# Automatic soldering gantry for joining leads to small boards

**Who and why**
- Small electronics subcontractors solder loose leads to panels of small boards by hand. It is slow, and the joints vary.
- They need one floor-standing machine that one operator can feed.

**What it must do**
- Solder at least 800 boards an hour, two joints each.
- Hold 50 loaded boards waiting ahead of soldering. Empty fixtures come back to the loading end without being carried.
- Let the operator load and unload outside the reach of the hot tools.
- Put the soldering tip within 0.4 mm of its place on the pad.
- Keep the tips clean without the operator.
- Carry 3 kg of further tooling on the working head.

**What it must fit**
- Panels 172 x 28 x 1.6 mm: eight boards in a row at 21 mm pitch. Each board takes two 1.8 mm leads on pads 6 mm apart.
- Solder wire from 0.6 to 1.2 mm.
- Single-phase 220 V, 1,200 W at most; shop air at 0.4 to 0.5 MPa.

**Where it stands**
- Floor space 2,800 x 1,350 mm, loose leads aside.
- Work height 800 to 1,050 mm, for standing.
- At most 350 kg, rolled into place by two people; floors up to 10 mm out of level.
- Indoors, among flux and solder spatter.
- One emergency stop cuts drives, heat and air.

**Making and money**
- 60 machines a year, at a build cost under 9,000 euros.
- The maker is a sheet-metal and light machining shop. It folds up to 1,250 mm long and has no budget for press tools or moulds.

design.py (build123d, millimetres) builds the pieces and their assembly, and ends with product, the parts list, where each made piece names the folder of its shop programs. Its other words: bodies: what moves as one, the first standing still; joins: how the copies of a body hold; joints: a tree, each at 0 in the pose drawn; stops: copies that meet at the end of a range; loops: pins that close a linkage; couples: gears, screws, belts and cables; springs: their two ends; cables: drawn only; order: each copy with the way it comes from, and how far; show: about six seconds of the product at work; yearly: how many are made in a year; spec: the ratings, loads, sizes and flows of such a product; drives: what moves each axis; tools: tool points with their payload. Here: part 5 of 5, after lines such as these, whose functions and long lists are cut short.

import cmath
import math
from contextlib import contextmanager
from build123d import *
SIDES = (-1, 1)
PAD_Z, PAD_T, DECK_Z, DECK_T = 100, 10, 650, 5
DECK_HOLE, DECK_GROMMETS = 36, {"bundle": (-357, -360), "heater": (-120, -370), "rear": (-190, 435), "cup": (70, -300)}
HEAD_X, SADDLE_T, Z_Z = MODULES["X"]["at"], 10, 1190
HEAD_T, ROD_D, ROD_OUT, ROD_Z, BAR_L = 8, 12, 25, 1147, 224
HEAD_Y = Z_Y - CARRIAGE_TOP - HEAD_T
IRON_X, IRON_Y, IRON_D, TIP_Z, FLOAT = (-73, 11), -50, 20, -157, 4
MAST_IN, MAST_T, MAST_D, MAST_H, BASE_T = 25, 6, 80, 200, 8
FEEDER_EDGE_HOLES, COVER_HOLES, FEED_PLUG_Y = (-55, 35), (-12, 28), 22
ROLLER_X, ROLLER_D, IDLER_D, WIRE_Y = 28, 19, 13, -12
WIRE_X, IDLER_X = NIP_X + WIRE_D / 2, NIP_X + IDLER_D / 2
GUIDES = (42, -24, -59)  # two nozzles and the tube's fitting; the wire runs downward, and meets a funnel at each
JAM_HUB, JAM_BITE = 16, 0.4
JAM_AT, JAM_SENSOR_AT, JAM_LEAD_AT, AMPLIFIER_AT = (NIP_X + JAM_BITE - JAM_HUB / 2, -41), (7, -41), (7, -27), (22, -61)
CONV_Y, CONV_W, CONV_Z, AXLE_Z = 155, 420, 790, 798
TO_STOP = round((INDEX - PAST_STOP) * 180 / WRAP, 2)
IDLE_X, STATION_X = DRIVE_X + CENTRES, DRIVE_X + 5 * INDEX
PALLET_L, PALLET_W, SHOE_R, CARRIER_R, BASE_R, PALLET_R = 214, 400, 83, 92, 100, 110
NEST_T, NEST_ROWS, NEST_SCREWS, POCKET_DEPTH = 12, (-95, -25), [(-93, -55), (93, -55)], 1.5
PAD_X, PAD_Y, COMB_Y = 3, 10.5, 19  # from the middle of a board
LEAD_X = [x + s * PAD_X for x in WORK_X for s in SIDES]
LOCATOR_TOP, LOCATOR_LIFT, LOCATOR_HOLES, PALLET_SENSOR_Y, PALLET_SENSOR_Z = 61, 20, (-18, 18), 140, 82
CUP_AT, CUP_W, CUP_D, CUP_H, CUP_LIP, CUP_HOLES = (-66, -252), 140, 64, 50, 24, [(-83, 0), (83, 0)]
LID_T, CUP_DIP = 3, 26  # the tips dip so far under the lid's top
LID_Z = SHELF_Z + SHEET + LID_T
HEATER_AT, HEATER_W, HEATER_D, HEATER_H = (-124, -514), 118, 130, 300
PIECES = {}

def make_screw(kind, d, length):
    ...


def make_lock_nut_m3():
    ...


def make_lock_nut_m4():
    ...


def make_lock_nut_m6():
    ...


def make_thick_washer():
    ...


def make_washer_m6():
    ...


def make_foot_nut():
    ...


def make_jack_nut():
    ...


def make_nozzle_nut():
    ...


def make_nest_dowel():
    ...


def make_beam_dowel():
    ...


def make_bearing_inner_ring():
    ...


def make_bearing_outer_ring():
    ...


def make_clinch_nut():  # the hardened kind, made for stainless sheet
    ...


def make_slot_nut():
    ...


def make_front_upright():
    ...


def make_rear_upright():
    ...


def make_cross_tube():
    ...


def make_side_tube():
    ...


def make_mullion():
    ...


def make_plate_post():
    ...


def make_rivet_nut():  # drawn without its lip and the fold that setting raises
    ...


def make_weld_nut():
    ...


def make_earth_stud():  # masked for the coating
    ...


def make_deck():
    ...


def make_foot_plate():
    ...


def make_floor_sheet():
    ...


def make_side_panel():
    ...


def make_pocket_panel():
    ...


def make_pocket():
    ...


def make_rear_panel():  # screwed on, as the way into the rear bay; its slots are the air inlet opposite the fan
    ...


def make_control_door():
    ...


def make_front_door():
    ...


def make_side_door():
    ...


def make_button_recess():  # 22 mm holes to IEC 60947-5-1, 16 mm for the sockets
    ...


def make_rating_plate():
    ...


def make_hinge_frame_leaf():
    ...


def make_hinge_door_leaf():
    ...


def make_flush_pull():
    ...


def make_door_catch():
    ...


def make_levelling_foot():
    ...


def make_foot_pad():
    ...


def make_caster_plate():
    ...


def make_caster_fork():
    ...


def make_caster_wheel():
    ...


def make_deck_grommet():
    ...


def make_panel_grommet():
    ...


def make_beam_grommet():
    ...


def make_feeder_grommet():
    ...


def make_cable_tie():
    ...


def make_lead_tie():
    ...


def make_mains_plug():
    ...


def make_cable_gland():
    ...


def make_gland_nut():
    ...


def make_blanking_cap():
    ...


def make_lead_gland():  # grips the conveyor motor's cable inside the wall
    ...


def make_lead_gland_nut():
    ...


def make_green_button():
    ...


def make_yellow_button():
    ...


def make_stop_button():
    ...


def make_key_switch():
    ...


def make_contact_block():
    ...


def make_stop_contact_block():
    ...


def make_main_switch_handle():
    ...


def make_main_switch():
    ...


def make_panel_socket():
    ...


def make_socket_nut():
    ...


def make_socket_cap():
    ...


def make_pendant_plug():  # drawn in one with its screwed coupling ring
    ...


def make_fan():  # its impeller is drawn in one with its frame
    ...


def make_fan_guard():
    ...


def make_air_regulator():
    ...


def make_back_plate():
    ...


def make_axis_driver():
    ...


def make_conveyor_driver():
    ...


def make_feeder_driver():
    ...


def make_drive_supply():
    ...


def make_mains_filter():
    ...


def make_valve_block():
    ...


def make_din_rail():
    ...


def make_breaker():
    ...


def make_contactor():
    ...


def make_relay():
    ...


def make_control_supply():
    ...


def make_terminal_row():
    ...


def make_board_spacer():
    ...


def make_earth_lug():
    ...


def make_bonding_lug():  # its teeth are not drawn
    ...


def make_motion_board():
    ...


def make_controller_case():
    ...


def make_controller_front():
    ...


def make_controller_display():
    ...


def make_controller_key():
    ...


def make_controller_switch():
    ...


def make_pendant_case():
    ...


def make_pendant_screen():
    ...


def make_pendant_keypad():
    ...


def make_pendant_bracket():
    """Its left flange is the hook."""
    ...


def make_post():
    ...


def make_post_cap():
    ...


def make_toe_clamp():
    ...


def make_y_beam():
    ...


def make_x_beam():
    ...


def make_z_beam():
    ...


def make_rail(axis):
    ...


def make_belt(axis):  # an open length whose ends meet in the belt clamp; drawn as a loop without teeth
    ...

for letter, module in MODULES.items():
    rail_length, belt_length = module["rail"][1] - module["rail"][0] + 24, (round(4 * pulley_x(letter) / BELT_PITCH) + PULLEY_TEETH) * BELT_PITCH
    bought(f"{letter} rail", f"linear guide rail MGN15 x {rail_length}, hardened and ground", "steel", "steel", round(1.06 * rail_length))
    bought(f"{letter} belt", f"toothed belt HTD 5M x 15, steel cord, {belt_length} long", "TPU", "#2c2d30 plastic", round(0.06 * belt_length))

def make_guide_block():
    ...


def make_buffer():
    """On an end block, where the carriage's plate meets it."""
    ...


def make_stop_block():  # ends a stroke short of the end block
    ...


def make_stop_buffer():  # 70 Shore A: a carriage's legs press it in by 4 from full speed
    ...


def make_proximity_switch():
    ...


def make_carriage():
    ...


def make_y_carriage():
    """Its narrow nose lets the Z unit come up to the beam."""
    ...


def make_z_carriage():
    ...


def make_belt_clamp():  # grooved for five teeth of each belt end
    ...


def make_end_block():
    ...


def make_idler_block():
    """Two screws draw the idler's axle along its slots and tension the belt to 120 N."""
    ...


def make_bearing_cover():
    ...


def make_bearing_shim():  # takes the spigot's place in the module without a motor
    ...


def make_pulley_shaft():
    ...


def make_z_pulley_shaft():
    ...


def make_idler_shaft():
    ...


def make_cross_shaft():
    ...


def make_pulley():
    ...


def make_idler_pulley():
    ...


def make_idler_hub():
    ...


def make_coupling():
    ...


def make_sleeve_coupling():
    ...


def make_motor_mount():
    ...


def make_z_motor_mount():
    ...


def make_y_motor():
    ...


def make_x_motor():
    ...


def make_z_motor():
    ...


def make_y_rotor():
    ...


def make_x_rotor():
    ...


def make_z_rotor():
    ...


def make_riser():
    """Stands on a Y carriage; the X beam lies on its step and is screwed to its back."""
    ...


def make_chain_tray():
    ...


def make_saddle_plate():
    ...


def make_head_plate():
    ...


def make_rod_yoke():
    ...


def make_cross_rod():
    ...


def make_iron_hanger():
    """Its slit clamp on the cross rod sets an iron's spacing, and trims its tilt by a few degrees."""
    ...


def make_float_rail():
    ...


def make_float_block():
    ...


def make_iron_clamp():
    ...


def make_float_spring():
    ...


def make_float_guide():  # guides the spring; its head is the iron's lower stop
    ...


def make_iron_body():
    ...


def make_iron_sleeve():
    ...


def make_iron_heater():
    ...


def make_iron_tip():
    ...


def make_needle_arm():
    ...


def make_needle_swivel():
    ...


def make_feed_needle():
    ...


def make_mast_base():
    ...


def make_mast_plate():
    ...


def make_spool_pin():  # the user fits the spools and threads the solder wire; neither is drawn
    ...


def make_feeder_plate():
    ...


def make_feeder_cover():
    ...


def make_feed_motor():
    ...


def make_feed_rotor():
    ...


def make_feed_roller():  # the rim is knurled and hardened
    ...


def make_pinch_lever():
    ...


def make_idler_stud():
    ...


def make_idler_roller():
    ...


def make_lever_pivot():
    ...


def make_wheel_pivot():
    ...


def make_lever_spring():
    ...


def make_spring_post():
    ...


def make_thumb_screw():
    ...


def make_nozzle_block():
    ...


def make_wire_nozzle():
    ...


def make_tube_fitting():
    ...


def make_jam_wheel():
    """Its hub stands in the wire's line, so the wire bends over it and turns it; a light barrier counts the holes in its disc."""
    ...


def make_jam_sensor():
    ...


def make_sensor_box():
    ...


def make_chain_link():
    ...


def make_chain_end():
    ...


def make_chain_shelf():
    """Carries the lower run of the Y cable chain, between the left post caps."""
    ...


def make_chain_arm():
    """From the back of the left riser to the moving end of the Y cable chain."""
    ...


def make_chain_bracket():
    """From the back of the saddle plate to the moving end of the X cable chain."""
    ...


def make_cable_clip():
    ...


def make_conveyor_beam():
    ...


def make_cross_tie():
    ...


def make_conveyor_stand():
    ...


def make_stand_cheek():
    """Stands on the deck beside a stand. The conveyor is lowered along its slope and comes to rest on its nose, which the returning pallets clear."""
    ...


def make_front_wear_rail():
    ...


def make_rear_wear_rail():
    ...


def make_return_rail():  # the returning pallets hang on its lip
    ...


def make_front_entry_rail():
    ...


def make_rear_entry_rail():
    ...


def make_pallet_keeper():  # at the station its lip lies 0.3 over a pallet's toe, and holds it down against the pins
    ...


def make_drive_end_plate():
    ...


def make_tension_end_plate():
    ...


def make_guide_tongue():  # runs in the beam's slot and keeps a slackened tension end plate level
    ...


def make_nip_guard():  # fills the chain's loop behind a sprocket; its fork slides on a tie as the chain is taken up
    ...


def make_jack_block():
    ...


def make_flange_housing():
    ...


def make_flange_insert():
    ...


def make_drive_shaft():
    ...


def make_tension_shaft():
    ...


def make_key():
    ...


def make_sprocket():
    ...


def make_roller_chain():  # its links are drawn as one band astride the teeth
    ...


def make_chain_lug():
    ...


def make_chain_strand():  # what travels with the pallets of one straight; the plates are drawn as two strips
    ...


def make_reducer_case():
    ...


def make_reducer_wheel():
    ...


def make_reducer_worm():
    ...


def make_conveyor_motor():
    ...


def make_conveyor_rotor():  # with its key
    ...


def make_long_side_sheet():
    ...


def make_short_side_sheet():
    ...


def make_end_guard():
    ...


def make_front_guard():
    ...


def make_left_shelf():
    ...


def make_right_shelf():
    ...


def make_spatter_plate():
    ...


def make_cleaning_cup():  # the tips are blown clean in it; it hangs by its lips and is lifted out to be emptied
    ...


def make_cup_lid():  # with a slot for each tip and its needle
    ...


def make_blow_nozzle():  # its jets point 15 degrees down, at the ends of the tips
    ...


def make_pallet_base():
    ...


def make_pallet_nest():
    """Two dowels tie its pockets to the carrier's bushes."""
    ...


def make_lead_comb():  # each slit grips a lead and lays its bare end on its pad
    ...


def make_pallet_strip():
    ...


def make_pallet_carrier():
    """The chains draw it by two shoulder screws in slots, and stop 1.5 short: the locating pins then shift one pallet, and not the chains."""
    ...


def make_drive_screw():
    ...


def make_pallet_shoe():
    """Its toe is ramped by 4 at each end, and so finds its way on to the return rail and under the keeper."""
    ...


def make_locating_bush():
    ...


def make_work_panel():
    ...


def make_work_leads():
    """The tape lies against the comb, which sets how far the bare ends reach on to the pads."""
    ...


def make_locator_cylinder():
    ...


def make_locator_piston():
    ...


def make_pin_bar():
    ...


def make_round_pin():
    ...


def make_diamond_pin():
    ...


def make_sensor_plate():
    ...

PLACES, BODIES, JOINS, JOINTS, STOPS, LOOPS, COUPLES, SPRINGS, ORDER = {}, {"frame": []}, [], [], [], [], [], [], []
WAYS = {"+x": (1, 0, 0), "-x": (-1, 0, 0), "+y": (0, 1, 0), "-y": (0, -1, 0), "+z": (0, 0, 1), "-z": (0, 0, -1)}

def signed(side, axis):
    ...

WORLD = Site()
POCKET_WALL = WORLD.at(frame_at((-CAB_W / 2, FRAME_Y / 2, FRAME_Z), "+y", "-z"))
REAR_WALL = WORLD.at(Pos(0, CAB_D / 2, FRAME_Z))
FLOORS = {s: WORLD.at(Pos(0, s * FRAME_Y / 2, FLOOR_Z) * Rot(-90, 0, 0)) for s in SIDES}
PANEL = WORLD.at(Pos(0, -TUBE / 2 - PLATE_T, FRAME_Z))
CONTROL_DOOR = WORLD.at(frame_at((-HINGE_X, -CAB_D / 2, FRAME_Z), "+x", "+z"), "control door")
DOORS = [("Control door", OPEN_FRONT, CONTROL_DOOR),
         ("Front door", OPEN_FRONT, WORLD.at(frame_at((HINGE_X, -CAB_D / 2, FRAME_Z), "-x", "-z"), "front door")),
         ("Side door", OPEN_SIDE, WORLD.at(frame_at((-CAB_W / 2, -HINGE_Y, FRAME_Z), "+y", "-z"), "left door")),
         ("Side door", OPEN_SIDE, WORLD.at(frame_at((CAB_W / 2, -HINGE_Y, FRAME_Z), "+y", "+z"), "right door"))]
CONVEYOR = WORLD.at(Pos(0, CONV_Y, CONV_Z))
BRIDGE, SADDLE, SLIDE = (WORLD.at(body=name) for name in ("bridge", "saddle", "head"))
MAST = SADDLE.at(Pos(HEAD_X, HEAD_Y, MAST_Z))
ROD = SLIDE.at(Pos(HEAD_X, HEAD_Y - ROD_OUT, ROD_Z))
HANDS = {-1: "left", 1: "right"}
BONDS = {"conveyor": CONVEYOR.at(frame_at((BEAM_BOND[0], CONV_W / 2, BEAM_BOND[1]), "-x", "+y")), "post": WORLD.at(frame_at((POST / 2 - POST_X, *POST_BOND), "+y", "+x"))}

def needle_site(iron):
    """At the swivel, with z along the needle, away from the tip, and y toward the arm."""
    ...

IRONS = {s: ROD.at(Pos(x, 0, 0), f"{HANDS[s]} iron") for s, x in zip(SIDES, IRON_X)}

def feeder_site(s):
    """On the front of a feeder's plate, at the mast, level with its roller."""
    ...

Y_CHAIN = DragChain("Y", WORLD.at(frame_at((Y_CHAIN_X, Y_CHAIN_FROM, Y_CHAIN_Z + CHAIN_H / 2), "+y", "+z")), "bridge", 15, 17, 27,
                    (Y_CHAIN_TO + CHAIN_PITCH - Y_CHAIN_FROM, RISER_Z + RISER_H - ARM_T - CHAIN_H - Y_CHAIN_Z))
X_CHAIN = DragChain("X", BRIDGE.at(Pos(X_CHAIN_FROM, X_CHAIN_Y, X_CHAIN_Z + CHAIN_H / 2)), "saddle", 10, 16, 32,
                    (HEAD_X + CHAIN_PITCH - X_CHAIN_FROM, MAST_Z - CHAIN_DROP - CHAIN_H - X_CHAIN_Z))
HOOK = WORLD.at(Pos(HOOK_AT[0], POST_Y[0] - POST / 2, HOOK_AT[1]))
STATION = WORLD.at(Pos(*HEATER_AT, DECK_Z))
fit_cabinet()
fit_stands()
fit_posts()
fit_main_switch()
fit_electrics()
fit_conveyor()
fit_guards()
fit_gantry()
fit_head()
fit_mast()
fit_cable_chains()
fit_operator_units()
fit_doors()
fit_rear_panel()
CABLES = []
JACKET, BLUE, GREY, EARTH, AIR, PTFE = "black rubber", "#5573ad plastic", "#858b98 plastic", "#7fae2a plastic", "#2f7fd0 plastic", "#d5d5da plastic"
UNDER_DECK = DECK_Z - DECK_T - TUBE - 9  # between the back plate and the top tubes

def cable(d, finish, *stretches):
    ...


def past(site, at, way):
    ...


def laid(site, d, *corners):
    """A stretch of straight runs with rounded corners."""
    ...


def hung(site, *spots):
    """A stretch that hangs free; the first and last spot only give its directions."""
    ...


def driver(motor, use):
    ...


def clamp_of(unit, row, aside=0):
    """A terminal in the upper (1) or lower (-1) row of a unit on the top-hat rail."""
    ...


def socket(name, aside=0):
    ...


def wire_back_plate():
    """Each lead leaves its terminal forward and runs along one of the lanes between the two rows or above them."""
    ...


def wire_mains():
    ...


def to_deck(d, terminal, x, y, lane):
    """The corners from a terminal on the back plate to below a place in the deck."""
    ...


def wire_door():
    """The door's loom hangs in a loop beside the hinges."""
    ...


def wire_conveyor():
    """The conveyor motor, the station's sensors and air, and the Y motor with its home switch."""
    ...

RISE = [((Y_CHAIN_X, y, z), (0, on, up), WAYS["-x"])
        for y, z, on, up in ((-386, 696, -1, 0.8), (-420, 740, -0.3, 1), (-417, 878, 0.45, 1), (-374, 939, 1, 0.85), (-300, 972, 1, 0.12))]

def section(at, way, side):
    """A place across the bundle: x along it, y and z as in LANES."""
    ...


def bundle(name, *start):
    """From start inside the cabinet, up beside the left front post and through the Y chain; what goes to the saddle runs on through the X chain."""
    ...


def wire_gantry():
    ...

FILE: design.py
def wire_irons():
    """The controller's supply, and for each iron its lead, its feeder's leads and its feed tube."""
    x, y = DECK_GROMMETS["heater"][0], DECK_GROMMETS["heater"][1] + 8

    def to_controller(aside, up):
        return [(x + aside, y, DECK_Z + up), (x + aside, HEATER_AT[1] + HEATER_D, DECK_Z + up)]

    cable(6, JACKET, laid(WORLD, 6, *to_deck(6, clamp_of("contactor", -1, 14), x - 9, y, 6), *to_controller(-9, 50)))
    cable(3, GREY, laid(WORLD, 3, *to_deck(3, socket("buttons", 7), x - 3, y, 7), *to_controller(-3, 80)))
    for s, hand in HANDS.items():
        feeder, iron, needle = feeder_site(s), IRONS[s], needle_site(IRONS[s])
        cable(4.5, BLUE, bundle(f"{hand} feeder", driver(f"{hand} feeder", "motor")), past(MAST, (-34 + 3 * s, 168, -46), (0, -1, 0.6)), past(MAST, (-16 + 3 * s, 118, 4), (0.4, -1, 1)),
              past(MAST, (3 * s, 72, 44), (0, -1, 0.6)), past(feeder, (-s * (MAST_T + 1), FEED_PLUG_Y, 0), signed(s, "x")))
        for core in SIDES:
            at, z, box_top = s * JAM_LEAD_AT[0] + 0.8 * core, JAM_LEAD_AT[1], AMPLIFIER_AT[1] + 25
            cable(1.5, JACKET, laid(feeder, 1.5, (3.5 * s + 0.8 * core, 25, -8), (3.5 * s + 0.8 * core, 25, box_top)))
            cable(1.5, JACKET, laid(feeder, 1.5, (at, -12, JAM_SENSOR_AT[1] + 4), (at, -12, z), (at, 20, z), (at, 20, box_top)))
        plug = (0, IRON_Y, 20)
        bow = [(-32, -160, -150), (-48, -138, -186), (-62, -98, -186)] if s < 0 else [(-12, -152, -140), (22, -140, -172), (20, -100, -190)]
        clipped = [(2.5 * s, y, BASE_T + 3.5) for y in (MAST_D, -4)]
        cable(5, "#2b3140 plastic", bundle(f"{hand} iron", *to_controller(6 + 3 * s, 130 + 20 * s)[::-1], (x + 6 + 3 * s, y, UNDER_DECK)),
              past(MAST, (-44 + 3 * s, 170, -50), (0, -1, 0.6)), past(MAST, (-20 + 3 * s, 120, -6), (0.7, -1, 0.8)), laid(MAST, 5, *clipped),
              hung(MAST, (0, 0, 20), (3 * s - 12, -48, -6), (3 * s - 34, -100, -60), (3 * s - 40, -142, -105), *bow, (IRON_X[s > 0], -75, -200)), past(iron, plug, "-z"))
        bow = [(-62, -200, -165), (-76, -208, -240), (-74, -158, -298)] if s < 0 else [(-8, -172, -171), (18, -180, -245), (14, -150, -302)]
        cable(4, PTFE, laid(feeder, 4, *[(s * WIRE_X, WIRE_Y, GUIDES[2] - down) for down in (7, 19)]),
              hung(MAST, (70 * s, 5, -30), (48 * s - 6, -28, -40), (8 * s - 26, -92, -66), (3 * s - 40, -154, -112), *bow, (IRON_X[s > 0], -120, -342)),
              laid(needle, 4, (0, 0, 18), (0, 0, 9)))


wire_mains()
wire_back_plate()
wire_door()
wire_conveyor()
wire_gantry()
wire_irons()
WORLD.put_all("Cable tie", [section(*RISE[k]) for k in (0, 2, 3)], "tied")
MAST.put("Lead tie", section((-40, -145, -103), (0, -0.6, -0.8), WAYS["+x"]), "tied")

# ---------------------------------------------------------------- the show


def traverse(start, end):
    count = math.ceil(max(abs(b - a) for a, b in zip(start, end)) / 25)
    for k in range(1, count + 1):
        x, y = (round(a + (b - a) * k / count, 2) for a, b in zip(start, end))
        yield {"move": {"X": x, "Y": y, **X_CHAIN.move(x), **Y_CHAIN.move(y)}, "seconds": round(math.dist(start, end) / count / 300, 3), "steady": True}


def soldering():
    """The next pallet comes and is pinned, two leads at a time are soldered to their pads in both rows, and the tips are blown clean."""
    tip_y, here = HEAD_Y - ROD_OUT + IRON_Y, (0, 0)
    down = AXLE_Z + PALLET_R + NEST_T + 1 - ROD_Z - TIP_Z
    yield {"move": {"conveyor": TO_STOP}, "seconds": 1.5}
    yield {"move": {"locator": LOCATOR_LIFT}, "seconds": 0.2}
    for k, (row, lead) in enumerate(((1, 0), (1, 7), (0, 7))):
        there = (STATION_X + LEAD_X[lead] - IRON_X[0] - HEAD_X, CONV_Y + NEST_ROWS[row] + PAD_Y - tip_y)
        yield from traverse(here, there)
        yield {"move": {"Z": down}, "seconds": 0.35}
        here, feed = there, 60 * (k + 1)
        yield {"move": {f"{hand} feeder{part}": turn for hand in HANDS.values() for part, turn in (("", feed), (" wheel", feed * ROLLER_D / JAM_HUB))}, "seconds": 0.3}
        yield {"move": {"Z": 0 if k == 2 else -20}, "seconds": 0.3}
    yield from traverse(here, (CUP_AT[0] - sum(IRON_X) / 2 - HEAD_X, CUP_AT[1] - tip_y))
    yield {"move": {"Z": LID_Z - CUP_DIP - ROD_Z - TIP_Z, "locator": 0}, "seconds": 0.55}
    yield {"move": {"Z": 0}, "seconds": 0.55}


SHOW = list(soldering())


def copies(name, piece):
    return [place * piece for place in PLACES[name]]


if __name__ == "__main__":
    assembly = Compound(children=[
        *copies("Front upright", make_front_upright()),  # Front upright
        *copies("Side tube", make_side_tube()),  # Side tube
        *copies("Mullion", make_mullion()),  # Mullion
        *copies("Rear upright", make_rear_upright()),  # Rear upright
        *copies("Cross tube", make_cross_tube()),  # Cross tube
        *copies("Plate post", make_plate_post()),  # Plate post
        *copies("Foot plate", make_foot_plate()),  # Foot plate
        *copies("Weld nut", make_weld_nut()),  # Weld nut
        *copies("Deck", make_deck()),  # Deck
        *copies("Floor sheet", make_floor_sheet()),  # Floor sheet
        *copies("Pocket panel", make_pocket_panel()),  # Pocket panel
        *copies("Pocket", make_pocket()),  # Pocket
        *copies("Side panel", make_side_panel()),  # Side panel
        *copies("Earth stud", make_earth_stud()),  # Earth stud
        *copies("Earth lug", make_earth_lug()),  # Earth lug
        *copies("Lock nut M4", make_lock_nut_m4()),  # Lock nut M4
        *copies("Rivet nut", make_rivet_nut()),  # Rivet nut
        *copies("Levelling foot", make_levelling_foot()),  # Levelling foot
        *copies("Foot pad", make_foot_pad()),  # Foot pad
        *copies("Foot nut", make_foot_nut()),  # Foot nut
        *copies("Caster plate", make_caster_plate()),  # Caster plate
        *copies("Caster fork", make_caster_fork()),  # Caster fork
        *copies("Caster wheel", make_caster_wheel()),  # Caster wheel
        *copies("Button screw M6x12", make_screw("Button", 6, 12)),  # Button screw M6x12
        *copies("Deck grommet", make_deck_grommet()),  # Deck grommet
        *copies("Lead gland", make_lead_gland()),  # Lead gland
        *copies("Lead gland nut", make_lead_gland_nut()),  # Lead gland nut
        *copies("Panel grommet", make_panel_grommet()),  # Panel grommet
        *copies("Air regulator", make_air_regulator()),  # Air regulator
        *copies("Button screw M4x8", make_screw("Button", 4, 8)),  # Button screw M4x8
        *copies("Blanking cap", make_blanking_cap()),  # Blanking cap
        *copies("Gland nut", make_gland_nut()),  # Gland nut
        *copies("Cable gland", make_cable_gland()),  # Cable gland
        *copies("Conveyor stand", make_conveyor_stand()),  # Conveyor stand
        *copies("Cap screw M8x20", make_screw("Cap", 8, 20)),  # Cap screw M8x20
        *copies("Slot nut", make_slot_nut()),  # Slot nut
        *copies("Stand cheek", make_stand_cheek()),  # Stand cheek
        *copies("Button screw M6x16", make_screw("Button", 6, 16)),  # Button screw M6x16
        *copies("Post", make_post()),  # Post
        *copies("Post cap", make_post_cap()),  # Post cap
        *copies("Main switch handle", make_main_switch_handle()),  # Main switch handle
        *copies("Main switch", make_main_switch()),  # Main switch
        *copies("Back plate", make_back_plate()),  # Back plate
        *copies("Axis driver", make_axis_driver()),  # Axis driver
        *copies("Conveyor driver", make_conveyor_driver()),  # Conveyor driver
        *copies("Feeder driver", make_feeder_driver()),  # Feeder driver
        *copies("Drive supply", make_drive_supply()),  # Drive supply
        *copies("Mains filter", make_mains_filter()),  # Mains filter
        *copies("Valve block", make_valve_block()),  # Valve block
        *copies("Button screw M4x6", make_screw("Button", 4, 6)),  # Button screw M4x6
        *copies("DIN rail", make_din_rail()),  # DIN rail
        *copies("Breaker", make_breaker()),  # Breaker
        *copies("Contactor", make_contactor()),  # Contactor
        *copies("Relay", make_relay()),  # Relay
        *copies("Control supply", make_control_supply()),  # Control supply
        *copies("Terminal row", make_terminal_row()),  # Terminal row
        *copies("Board spacer", make_board_spacer()),  # Board spacer
        *copies("Motion board", make_motion_board()),  # Motion board
        *copies("Button screw M3x6", make_screw("Button", 3, 6)),  # Button screw M3x6
        *copies("Button screw M4x16", make_screw("Button", 4, 16)),  # Button screw M4x16
        *copies("Conveyor beam", make_conveyor_beam()),  # Conveyor beam
        *copies("Beam dowel", make_beam_dowel()),  # Beam dowel
        *copies("Front wear rail", make_front_wear_rail()),  # Front wear rail
        *copies("Washer M6", make_washer_m6()),  # Washer M6
        *copies("Cap screw M6x25", make_screw("Cap", 6, 25)),  # Cap screw M6x25
        *copies("Return rail", make_return_rail()),  # Return rail
        *copies("Pallet keeper", make_pallet_keeper()),  # Pallet keeper
        *copies("Button screw M6x10", make_screw("Button", 6, 10)),  # Button screw M6x10
        *copies("Jack nut", make_jack_nut()),  # Jack nut
        *copies("Hex screw M8x70", make_screw("Hex", 8, 70)),  # Hex screw M8x70
        *copies("Cross tie", make_cross_tie()),  # Cross tie
        *copies("Locator cylinder", make_locator_cylinder()),  # Locator cylinder
        *copies("Locator piston", make_locator_piston()),  # Locator piston
        *copies("Cap screw M6x40", make_screw("Cap", 6, 40)),  # Cap screw M6x40
        *copies("Pin bar", make_pin_bar()),  # Pin bar
        *copies("Round pin", make_round_pin()),  # Round pin
        *copies("Diamond pin", make_diamond_pin()),  # Diamond pin
        *copies("Lock nut M6", make_lock_nut_m6()),  # Lock nut M6
        *copies("Button screw M5x16", make_screw("Button", 5, 16)),  # Button screw M5x16
        *copies("Sensor plate", make_sensor_plate()),  # Sensor plate
        *copies("Proximity switch", make_proximity_switch()),  # Proximity switch
        *copies("Cap screw M3x10", make_screw("Cap", 3, 10)),  # Cap screw M3x10
        *copies("Rear wear rail", make_rear_wear_rail()),  # Rear wear rail
        *copies("Beam grommet", make_beam_grommet()),  # Beam grommet
        *copies("Button screw M8x45", make_screw("Button", 8, 45)),  # Button screw M8x45
        *copies("Nip guard", make_nip_guard()),  # Nip guard
        *copies("Set screw M6x20", make_screw("Set", 6, 20)),  # Set screw M6x20
        *copies("Drive shaft", make_drive_shaft()),  # Drive shaft
        *copies("Key", make_key()),  # Key
        *copies("Sprocket", make_sprocket()),  # Sprocket

        *copies("Set screw M6x12", make_screw("Set", 6, 12)),  # Set screw M6x12
        *copies("Drive end plate", make_drive_end_plate()),  # Drive end plate
        *copies("Flange housing", make_flange_housing()),  # Flange housing
        *copies("Flange insert", make_flange_insert()),  # Flange insert
        *copies("Cap screw M10x22", make_screw("Cap", 10, 22)),  # Cap screw M10x22
        *copies("Set screw M6x6", make_screw("Set", 6, 6)),  # Set screw M6x6
        *copies("Tension shaft", make_tension_shaft()),  # Tension shaft
        *copies("Tension end plate", make_tension_end_plate()),  # Tension end plate
        *copies("Jack block", make_jack_block()),  # Jack block
        *copies("Cap screw M5x35", make_screw("Cap", 5, 35)),  # Cap screw M5x35
        *copies("Guide tongue", make_guide_tongue()),  # Guide tongue
        *copies("Front entry rail", make_front_entry_rail()),  # Front entry rail
        *copies("Cap screw M5x45", make_screw("Cap", 5, 45)),  # Cap screw M5x45
        *copies("Rear entry rail", make_rear_entry_rail()),  # Rear entry rail
        *copies("Button screw M6x20", make_screw("Button", 6, 20)),  # Button screw M6x20
        *copies("Thick washer", make_thick_washer()),  # Thick washer
        *copies("Cap screw M6x22", make_screw("Cap", 6, 22)),  # Cap screw M6x22
        *copies("Reducer case", make_reducer_case()),  # Reducer case
        *copies("Reducer wheel", make_reducer_wheel()),  # Reducer wheel
        *copies("Reducer worm", make_reducer_worm()),  # Reducer worm
        *copies("Conveyor motor", make_conveyor_motor()),  # Conveyor motor
        *copies("Conveyor rotor", make_conveyor_rotor()),  # Conveyor rotor
        *copies("Cap screw M6x20", make_screw("Cap", 6, 20)),  # Cap screw M6x20
        *copies("Roller chain", make_roller_chain()),  # Roller chain
        *copies("Chain strand", make_chain_strand()),  # Chain strand
        *copies("Chain lug", make_chain_lug()),  # Chain lug
        *copies("Pallet carrier", make_pallet_carrier()),  # Pallet carrier
        *copies("Locating bush", make_locating_bush()),  # Locating bush
        *copies("Nest dowel", make_nest_dowel()),  # Nest dowel
        *copies("Pallet shoe", make_pallet_shoe()),  # Pallet shoe
        *copies("Button screw M4x25", make_screw("Button", 4, 25)),  # Button screw M4x25
        *copies("Pallet base", make_pallet_base()),  # Pallet base
        *copies("Cap screw M5x12", make_screw("Cap", 5, 12)),  # Cap screw M5x12
        *copies("Pallet nest", make_pallet_nest()),  # Pallet nest
        *copies("Pallet strip", make_pallet_strip()),  # Pallet strip
        *copies("Cap screw M5x20", make_screw("Cap", 5, 20)),  # Cap screw M5x20
        *copies("Cap screw M5x25", make_screw("Cap", 5, 25)),  # Cap screw M5x25
        *copies("Lead comb", make_lead_comb()),  # Lead comb
        *copies("Drive screw", make_drive_screw()),  # Drive screw
        *copies("Work panel", make_work_panel()),  # Work panel
        *copies("Work leads", make_work_leads()),  # Work leads
        *copies("Cap screw M6x50", make_screw("Cap", 6, 50)),  # Cap screw M6x50
        *copies("Bonding lug", make_bonding_lug()),  # Bonding lug
        *copies("Button screw M6x8", make_screw("Button", 6, 8)),  # Button screw M6x8
        *copies("End guard", make_end_guard()),  # End guard
        *copies("Long side sheet", make_long_side_sheet()),  # Long side sheet
        *copies("Short side sheet", make_short_side_sheet()),  # Short side sheet
        *copies("Button screw M4x10", make_screw("Button", 4, 10)),  # Button screw M4x10
        *copies("Left shelf", make_left_shelf()),  # Left shelf
        *copies("Clinch nut", make_clinch_nut()),  # Clinch nut
        *copies("Right shelf", make_right_shelf()),  # Right shelf
        *copies("Button screw M5x20", make_screw("Button", 5, 20)),  # Button screw M5x20
        *copies("Spatter plate", make_spatter_plate()),  # Spatter plate
        *copies("Cap screw M5x8", make_screw("Cap", 5, 8)),  # Cap screw M5x8
        *copies("Cleaning cup", make_cleaning_cup()),  # Cleaning cup
        *copies("Cup lid", make_cup_lid()),  # Cup lid
        *copies("Blow nozzle", make_blow_nozzle()),  # Blow nozzle
        *copies("Nozzle nut", make_nozzle_nut()),  # Nozzle nut
        *copies("Front guard", make_front_guard()),  # Front guard
        *copies("Button screw M5x8", make_screw("Button", 5, 8)),  # Button screw M5x8
        *copies("Y beam", make_y_beam()),  # Y beam
        *copies("Y rail", make_rail("Y")),  # Y rail
        *copies("Guide block", make_guide_block()),  # Guide block
        *copies("Stop block", make_stop_block()),  # Stop block
        *copies("Stop buffer", make_stop_buffer()),  # Stop buffer
        *copies("Cap screw M4x16", make_screw("Cap", 4, 16)),  # Cap screw M4x16
        *copies("Idler block", make_idler_block()),  # Idler block
        *copies("Idler pulley", make_idler_pulley()),  # Idler pulley
        *copies("Idler hub", make_idler_hub()),  # Idler hub
        *copies("Idler shaft", make_idler_shaft()),  # Idler shaft
        *copies("Cap screw M4x35", make_screw("Cap", 4, 35)),  # Cap screw M4x35
        *copies("Bearing cover", make_bearing_cover()),  # Bearing cover
        *copies("Cap screw M4x70", make_screw("Cap", 4, 70)),  # Cap screw M4x70
        *copies("End block", make_end_block()),  # End block
        *copies("Pulley", make_pulley()),  # Pulley
        *copies("Pulley shaft", make_pulley_shaft()),  # Pulley shaft
        *copies("Set screw M4x8", make_screw("Set", 4, 8)),  # Set screw M4x8
        *copies("Bearing inner ring", make_bearing_inner_ring()),  # Bearing inner ring
        *copies("Bearing outer ring", make_bearing_outer_ring()),  # Bearing outer ring
        *copies("Buffer", make_buffer()),  # Buffer
        *copies("Belt clamp", make_belt_clamp()),  # Belt clamp
        *copies("Y belt", make_belt("Y")),  # Y belt
        *copies("Y carriage", make_y_carriage()),  # Y carriage
        *copies("Cap screw M3x25", make_screw("Cap", 3, 25)),  # Cap screw M3x25
        *copies("Cap screw M4x25", make_screw("Cap", 4, 25)),  # Cap screw M4x25
        *copies("Motor mount", make_motor_mount()),  # Motor mount
        *copies("Coupling", make_coupling()),  # Coupling
        *copies("Cap screw M3x12", make_screw("Cap", 3, 12)),  # Cap screw M3x12
        *copies("Y motor", make_y_motor()),  # Y motor
        *copies("Y rotor", make_y_rotor()),  # Y rotor
        *copies("Cap screw M4x80", make_screw("Cap", 4, 80)),  # Cap screw M4x80
        *copies("Sleeve coupling", make_sleeve_coupling()),  # Sleeve coupling
        *copies("Cross shaft", make_cross_shaft()),  # Cross shaft
        *copies("Toe clamp", make_toe_clamp()),  # Toe clamp
        *copies("Bearing shim", make_bearing_shim()),  # Bearing shim
        *copies("Riser", make_riser()),  # Riser
        *copies("X beam", make_x_beam()),  # X beam
        *copies("X rail", make_rail("X")),  # X rail
        *copies("X belt", make_belt("X")),  # X belt
        *copies("Carriage", make_carriage()),  # Carriage
        *copies("X motor", make_x_motor()),  # X motor
        *copies("X rotor", make_x_rotor()),  # X rotor
        *copies("Chain arm", make_chain_arm()),  # Chain arm
        *copies("Chain tray", make_chain_tray()),  # Chain tray
        *copies("Z beam", make_z_beam()),  # Z beam
        *copies("Z rail", make_rail("Z")),  # Z rail
        *copies("Z pulley shaft", make_z_pulley_shaft()),  # Z pulley shaft
        *copies("Z belt", make_belt("Z")),  # Z belt
        *copies("Z carriage", make_z_carriage()),  # Z carriage
        *copies("Z motor mount", make_z_motor_mount()),  # Z motor mount
        *copies("Z motor", make_z_motor()),  # Z motor
        *copies("Z rotor", make_z_rotor()),  # Z rotor
        *copies("Cap screw M4x55", make_screw("Cap", 4, 55)),  # Cap screw M4x55
        *copies("Mast base", make_mast_base()),  # Mast base
        *copies("Saddle plate", make_saddle_plate()),  # Saddle plate
        *copies("Cap screw M5x16", make_screw("Cap", 5, 16)),  # Cap screw M5x16
        *copies("Head plate", make_head_plate()),  # Head plate
        *copies("Rod yoke", make_rod_yoke()),  # Rod yoke
        *copies("Button screw M5x12", make_screw("Button", 5, 12)),  # Button screw M5x12
        *copies("Iron hanger", make_iron_hanger()),  # Iron hanger
        *copies("Float rail", make_float_rail()),  # Float rail
        *copies("Float block", make_float_block()),  # Float block
        *copies("Iron clamp", make_iron_clamp()),  # Iron clamp
        *copies("Needle arm", make_needle_arm()),  # Needle arm
        *copies("Needle swivel", make_needle_swivel()),  # Needle swivel
        *copies("Feed needle", make_feed_needle()),  # Feed needle
        *copies("Set screw M4x6", make_screw("Set", 4, 6)),  # Set screw M4x6
        *copies("Float spring", make_float_spring()),  # Float spring
        *copies("Float guide", make_float_guide()),  # Float guide
        *copies("Iron body", make_iron_body()),  # Iron body
        *copies("Iron sleeve", make_iron_sleeve()),  # Iron sleeve
        *copies("Iron heater", make_iron_heater()),  # Iron heater
        *copies("Iron tip", make_iron_tip()),  # Iron tip
        *copies("Cross rod", make_cross_rod()),  # Cross rod
        *copies("Set screw M5x6", make_screw("Set", 5, 6)),  # Set screw M5x6
        *copies("Cable clip", make_cable_clip()),  # Cable clip
        *copies("Feeder plate", make_feeder_plate()),  # Feeder plate
        *copies("Nozzle block", make_nozzle_block()),  # Nozzle block
        *copies("Feeder grommet", make_feeder_grommet()),  # Feeder grommet
        *copies("Spring post", make_spring_post()),  # Spring post
        *copies("Jam wheel", make_jam_wheel()),  # Jam wheel
        *copies("Wheel pivot", make_wheel_pivot()),  # Wheel pivot
        *copies("Jam sensor", make_jam_sensor()),  # Jam sensor
        *copies("Button screw M3x12", make_screw("Button", 3, 12)),  # Button screw M3x12
        *copies("Sensor box", make_sensor_box()),  # Sensor box
        *copies("Feed motor", make_feed_motor()),  # Feed motor
        *copies("Feed rotor", make_feed_rotor()),  # Feed rotor
        *copies("Wire nozzle", make_wire_nozzle()),  # Wire nozzle
        *copies("Tube fitting", make_tube_fitting()),  # Tube fitting
        *copies("Feed roller", make_feed_roller()),  # Feed roller
        *copies("Set screw M3x5", make_screw("Set", 3, 5)),  # Set screw M3x5
        *copies("Pinch lever", make_pinch_lever()),  # Pinch lever
        *copies("Idler stud", make_idler_stud()),  # Idler stud
        *copies("Idler roller", make_idler_roller()),  # Idler roller
        *copies("Lever spring", make_lever_spring()),  # Lever spring
        *copies("Lever pivot", make_lever_pivot()),  # Lever pivot
        *copies("Feeder cover", make_feeder_cover()),  # Feeder cover
        *copies("Button screw M3x8", make_screw("Button", 3, 8)),  # Button screw M3x8
        *copies("Thumb screw", make_thumb_screw()),  # Thumb screw
        *copies("Mast plate", make_mast_plate()),  # Mast plate
        *copies("Spool pin", make_spool_pin()),  # Spool pin
        *copies("Chain shelf", make_chain_shelf()),  # Chain shelf
        *copies("Chain bracket", make_chain_bracket()),  # Chain bracket
        *copies("Chain end", make_chain_end()),  # Chain end
        *copies("Chain link", make_chain_link()),  # Chain link
        *copies("Button screw M3x10", make_screw("Button", 3, 10)),  # Button screw M3x10
        *copies("Lock nut M3", make_lock_nut_m3()),  # Lock nut M3
        *copies("Controller case", make_controller_case()),  # Controller case
        *copies("Controller front", make_controller_front()),  # Controller front
        *copies("Controller display", make_controller_display()),  # Controller display
        *copies("Controller switch", make_controller_switch()),  # Controller switch
        *copies("Controller key", make_controller_key()),  # Controller key
        *copies("Button screw M4x12", make_screw("Button", 4, 12)),  # Button screw M4x12
        *copies("Mains plug", make_mains_plug()),  # Mains plug
        *copies("Pendant bracket", make_pendant_bracket()),  # Pendant bracket
        *copies("Pendant case", make_pendant_case()),  # Pendant case
        *copies("Pendant screen", make_pendant_screen()),  # Pendant screen
        *copies("Pendant keypad", make_pendant_keypad()),  # Pendant keypad
        *copies("Door catch", make_door_catch()),  # Door catch
        *copies("Control door", make_control_door()),  # Control door
        *copies("Button recess", make_button_recess()),  # Button recess
        *copies("Green button", make_green_button()),  # Green button
        *copies("Contact block", make_contact_block()),  # Contact block
        *copies("Stop button", make_stop_button()),  # Stop button
        *copies("Stop contact block", make_stop_contact_block()),  # Stop contact block
        *copies("Yellow button", make_yellow_button()),  # Yellow button
        *copies("Key switch", make_key_switch()),  # Key switch
        *copies("Panel socket", make_panel_socket()),  # Panel socket
        *copies("Socket nut", make_socket_nut()),  # Socket nut
        *copies("Socket cap", make_socket_cap()),  # Socket cap
        *copies("Pendant plug", make_pendant_plug()),  # Pendant plug
        *copies("Fan", make_fan()),  # Fan
        *copies("Fan guard", make_fan_guard()),  # Fan guard
        *copies("Flush pull", make_flush_pull()),  # Flush pull
        *copies("Hinge door leaf", make_hinge_door_leaf()),  # Hinge door leaf
        *copies("Hinge frame leaf", make_hinge_frame_leaf()),  # Hinge frame leaf
        *copies("Sunk screw M4x16", make_screw("Sunk", 4, 16)),  # Sunk screw M4x16
        *copies("Front door", make_front_door()),  # Front door
        *copies("Rating plate", make_rating_plate()),  # Rating plate
        *copies("Side door", make_side_door()),  # Side door
        *copies("Rear panel", make_rear_panel()),  # Rear panel
        *copies("Cable tie", make_cable_tie()),  # Cable tie
        *copies("Lead tie", make_lead_tie()),  # Lead tie
    ])

product = {
    "name": "Inline twin-iron soldering gantry",
    "yearly": 60,
    "pieces": PIECES,
    "bodies": BODIES,
    "joins": JOINS,
    "joints": JOINTS,
    "stops": STOPS,
    "loops": LOOPS,
    "couples": COUPLES,
    "springs": SPRINGS,
    "drives": [
        # 2 N m holding torque on a pulley of 15.9 pitch radius; six tenths of that at speed.
        # X and Y run their whole strokes with Z raised; lowered, the controller keeps the irons over the pallet or the cup.
        {"joint": "Y", "by": ["Y motor-1", "Y rotor-1"], "rated": 75, "peak": 115, "speed": 400},
        {"joint": "X", "by": ["X motor-1", "X rotor-1"], "rated": 75, "peak": 115, "speed": 400},
        {"joint": "Z", "by": ["Z motor-1", "Z rotor-1"], "rated": 75, "peak": 115, "speed": 250, "brake": True},
        # 4.5 N m holding and 3.3 at speed, through a 10:1 worm at 80 %
        {"joint": "conveyor", "by": ["Conveyor motor-1", "Conveyor rotor-1"], "rated": 26, "peak": 36, "speed": 120},
        {"joint": "left feeder", "by": ["Feed motor-1", "Feed rotor-1"], "rated": 0.3, "peak": 0.4, "speed": 300},
        {"joint": "right feeder", "by": ["Feed motor-2", "Feed rotor-2"], "rated": 0.3, "peak": 0.4, "speed": 300},
        # 20 bore at 0.4 and 0.5 MPa
        {"joint": "locator", "by": ["Locator cylinder-1", "Locator piston-1"], "rated": 125, "peak": 155, "speed": 100},
    ],
    "tools": [{"on": "Head plate-1", "at": ROD.point(sum(IRON_X) / 2, IRON_Y, TIP_Z), "payload_kg": 3}],
    # Each is drawn as one jacket, whatever its number of cores
    # Supply rails
    #   220 V, 6 A: plug, 3 x 1.5 mm2 cord in its gland, lockable main switch on the deck, C10 breaker, filter; every mains terminal is finger-safe
    #   earth: terminal row, back plate, the frame's stud; from studs on the frame a strap to each door, the rear panel, the conveyor and the gantry;
    #     a core in each motor cable earths that motor's case
    #   220 V behind the contactor: the 48 V supply, and the temperature controller (400 W) by a 3 x 1 mm2 cable through the deck
    #   48 V, 12.5 A: drive supply, 2 x 1.5 mm2 to each of the six drivers
    #   24 V, 3.2 A: control supply, terminal row, stop relay, motion board (fuse 2 A; it makes its own 5 V, 1 A)
    # Motors; each driver takes step and direction from its own socket of the board; the four with encoders also take enable, and answer with an alarm
    #   X, Y, Z: 4 A, Axis drivers 1 to 3 (6 A); one 7 mm cable each with 5 x 0.75 mm2 (four phase leads and earth) and the encoder's six cores
    #     Y through the rear grommet, X through the Y chain, Z through both chains
    #   Z brake: 24 V, 0.25 A, from the brake relay (board output 3) by two more cores of the Z cable; the relay is fed through the contactor's auxiliary contact
    #   conveyor: 6 A, Conveyor driver (8 A); 8 mm cable with 5 x 1 mm2 and the encoder's cores, through the left wall
    #   feeders: 1.5 A, Feeder drivers (2.2 A); 4.5 mm cables through both chains, with 5 x 0.25 mm2 and three screened cores for the jam sensor's amplifier
    # Irons: 48 V, 200 W each with their sensors, from the temperature controller by 5 mm leads through both chains
    # Board inputs, 24 V 5 mA through opto-couplers: X, Y and Z home switches ("homes"); pallet switch, the locator's two reed switches and the air pressure switch ("station");
    #   jam sensors ("wire"); start and run buttons, foot switch socket, the stop button's second contact, heater ready and the contactor's mirror contact ("buttons");
    #   the pendant speaks RS232 ("pendant"). The conveyor steps only while the lower reed switch says that the pins are down.
    # Board outputs: cleaning valve, locator valve, brake relay ("outputs"); fan, 24 V 2 W ("fan"), in the door's loom
    # Stop circuit: the stop button's first contact and the key switch lie in series with the stop relay, which the yellow button resets and which holds the contactor in.
    #   The contactor cuts the drives and the heaters, and the 24 V of the Z brake and of all three valves: the brake falls in and the dump valve lets the air out.
    #   The second contact switches the board's step buffers off, without the processor. If the mirror contact shows a stuck contactor, the board refuses to start.
    "cables": CABLES,
    "order": ORDER,
    "show": SHOW,
    "spec": {
        "grams": 260000,
        "volts": 220,
        "watts": 1200,
    },
}
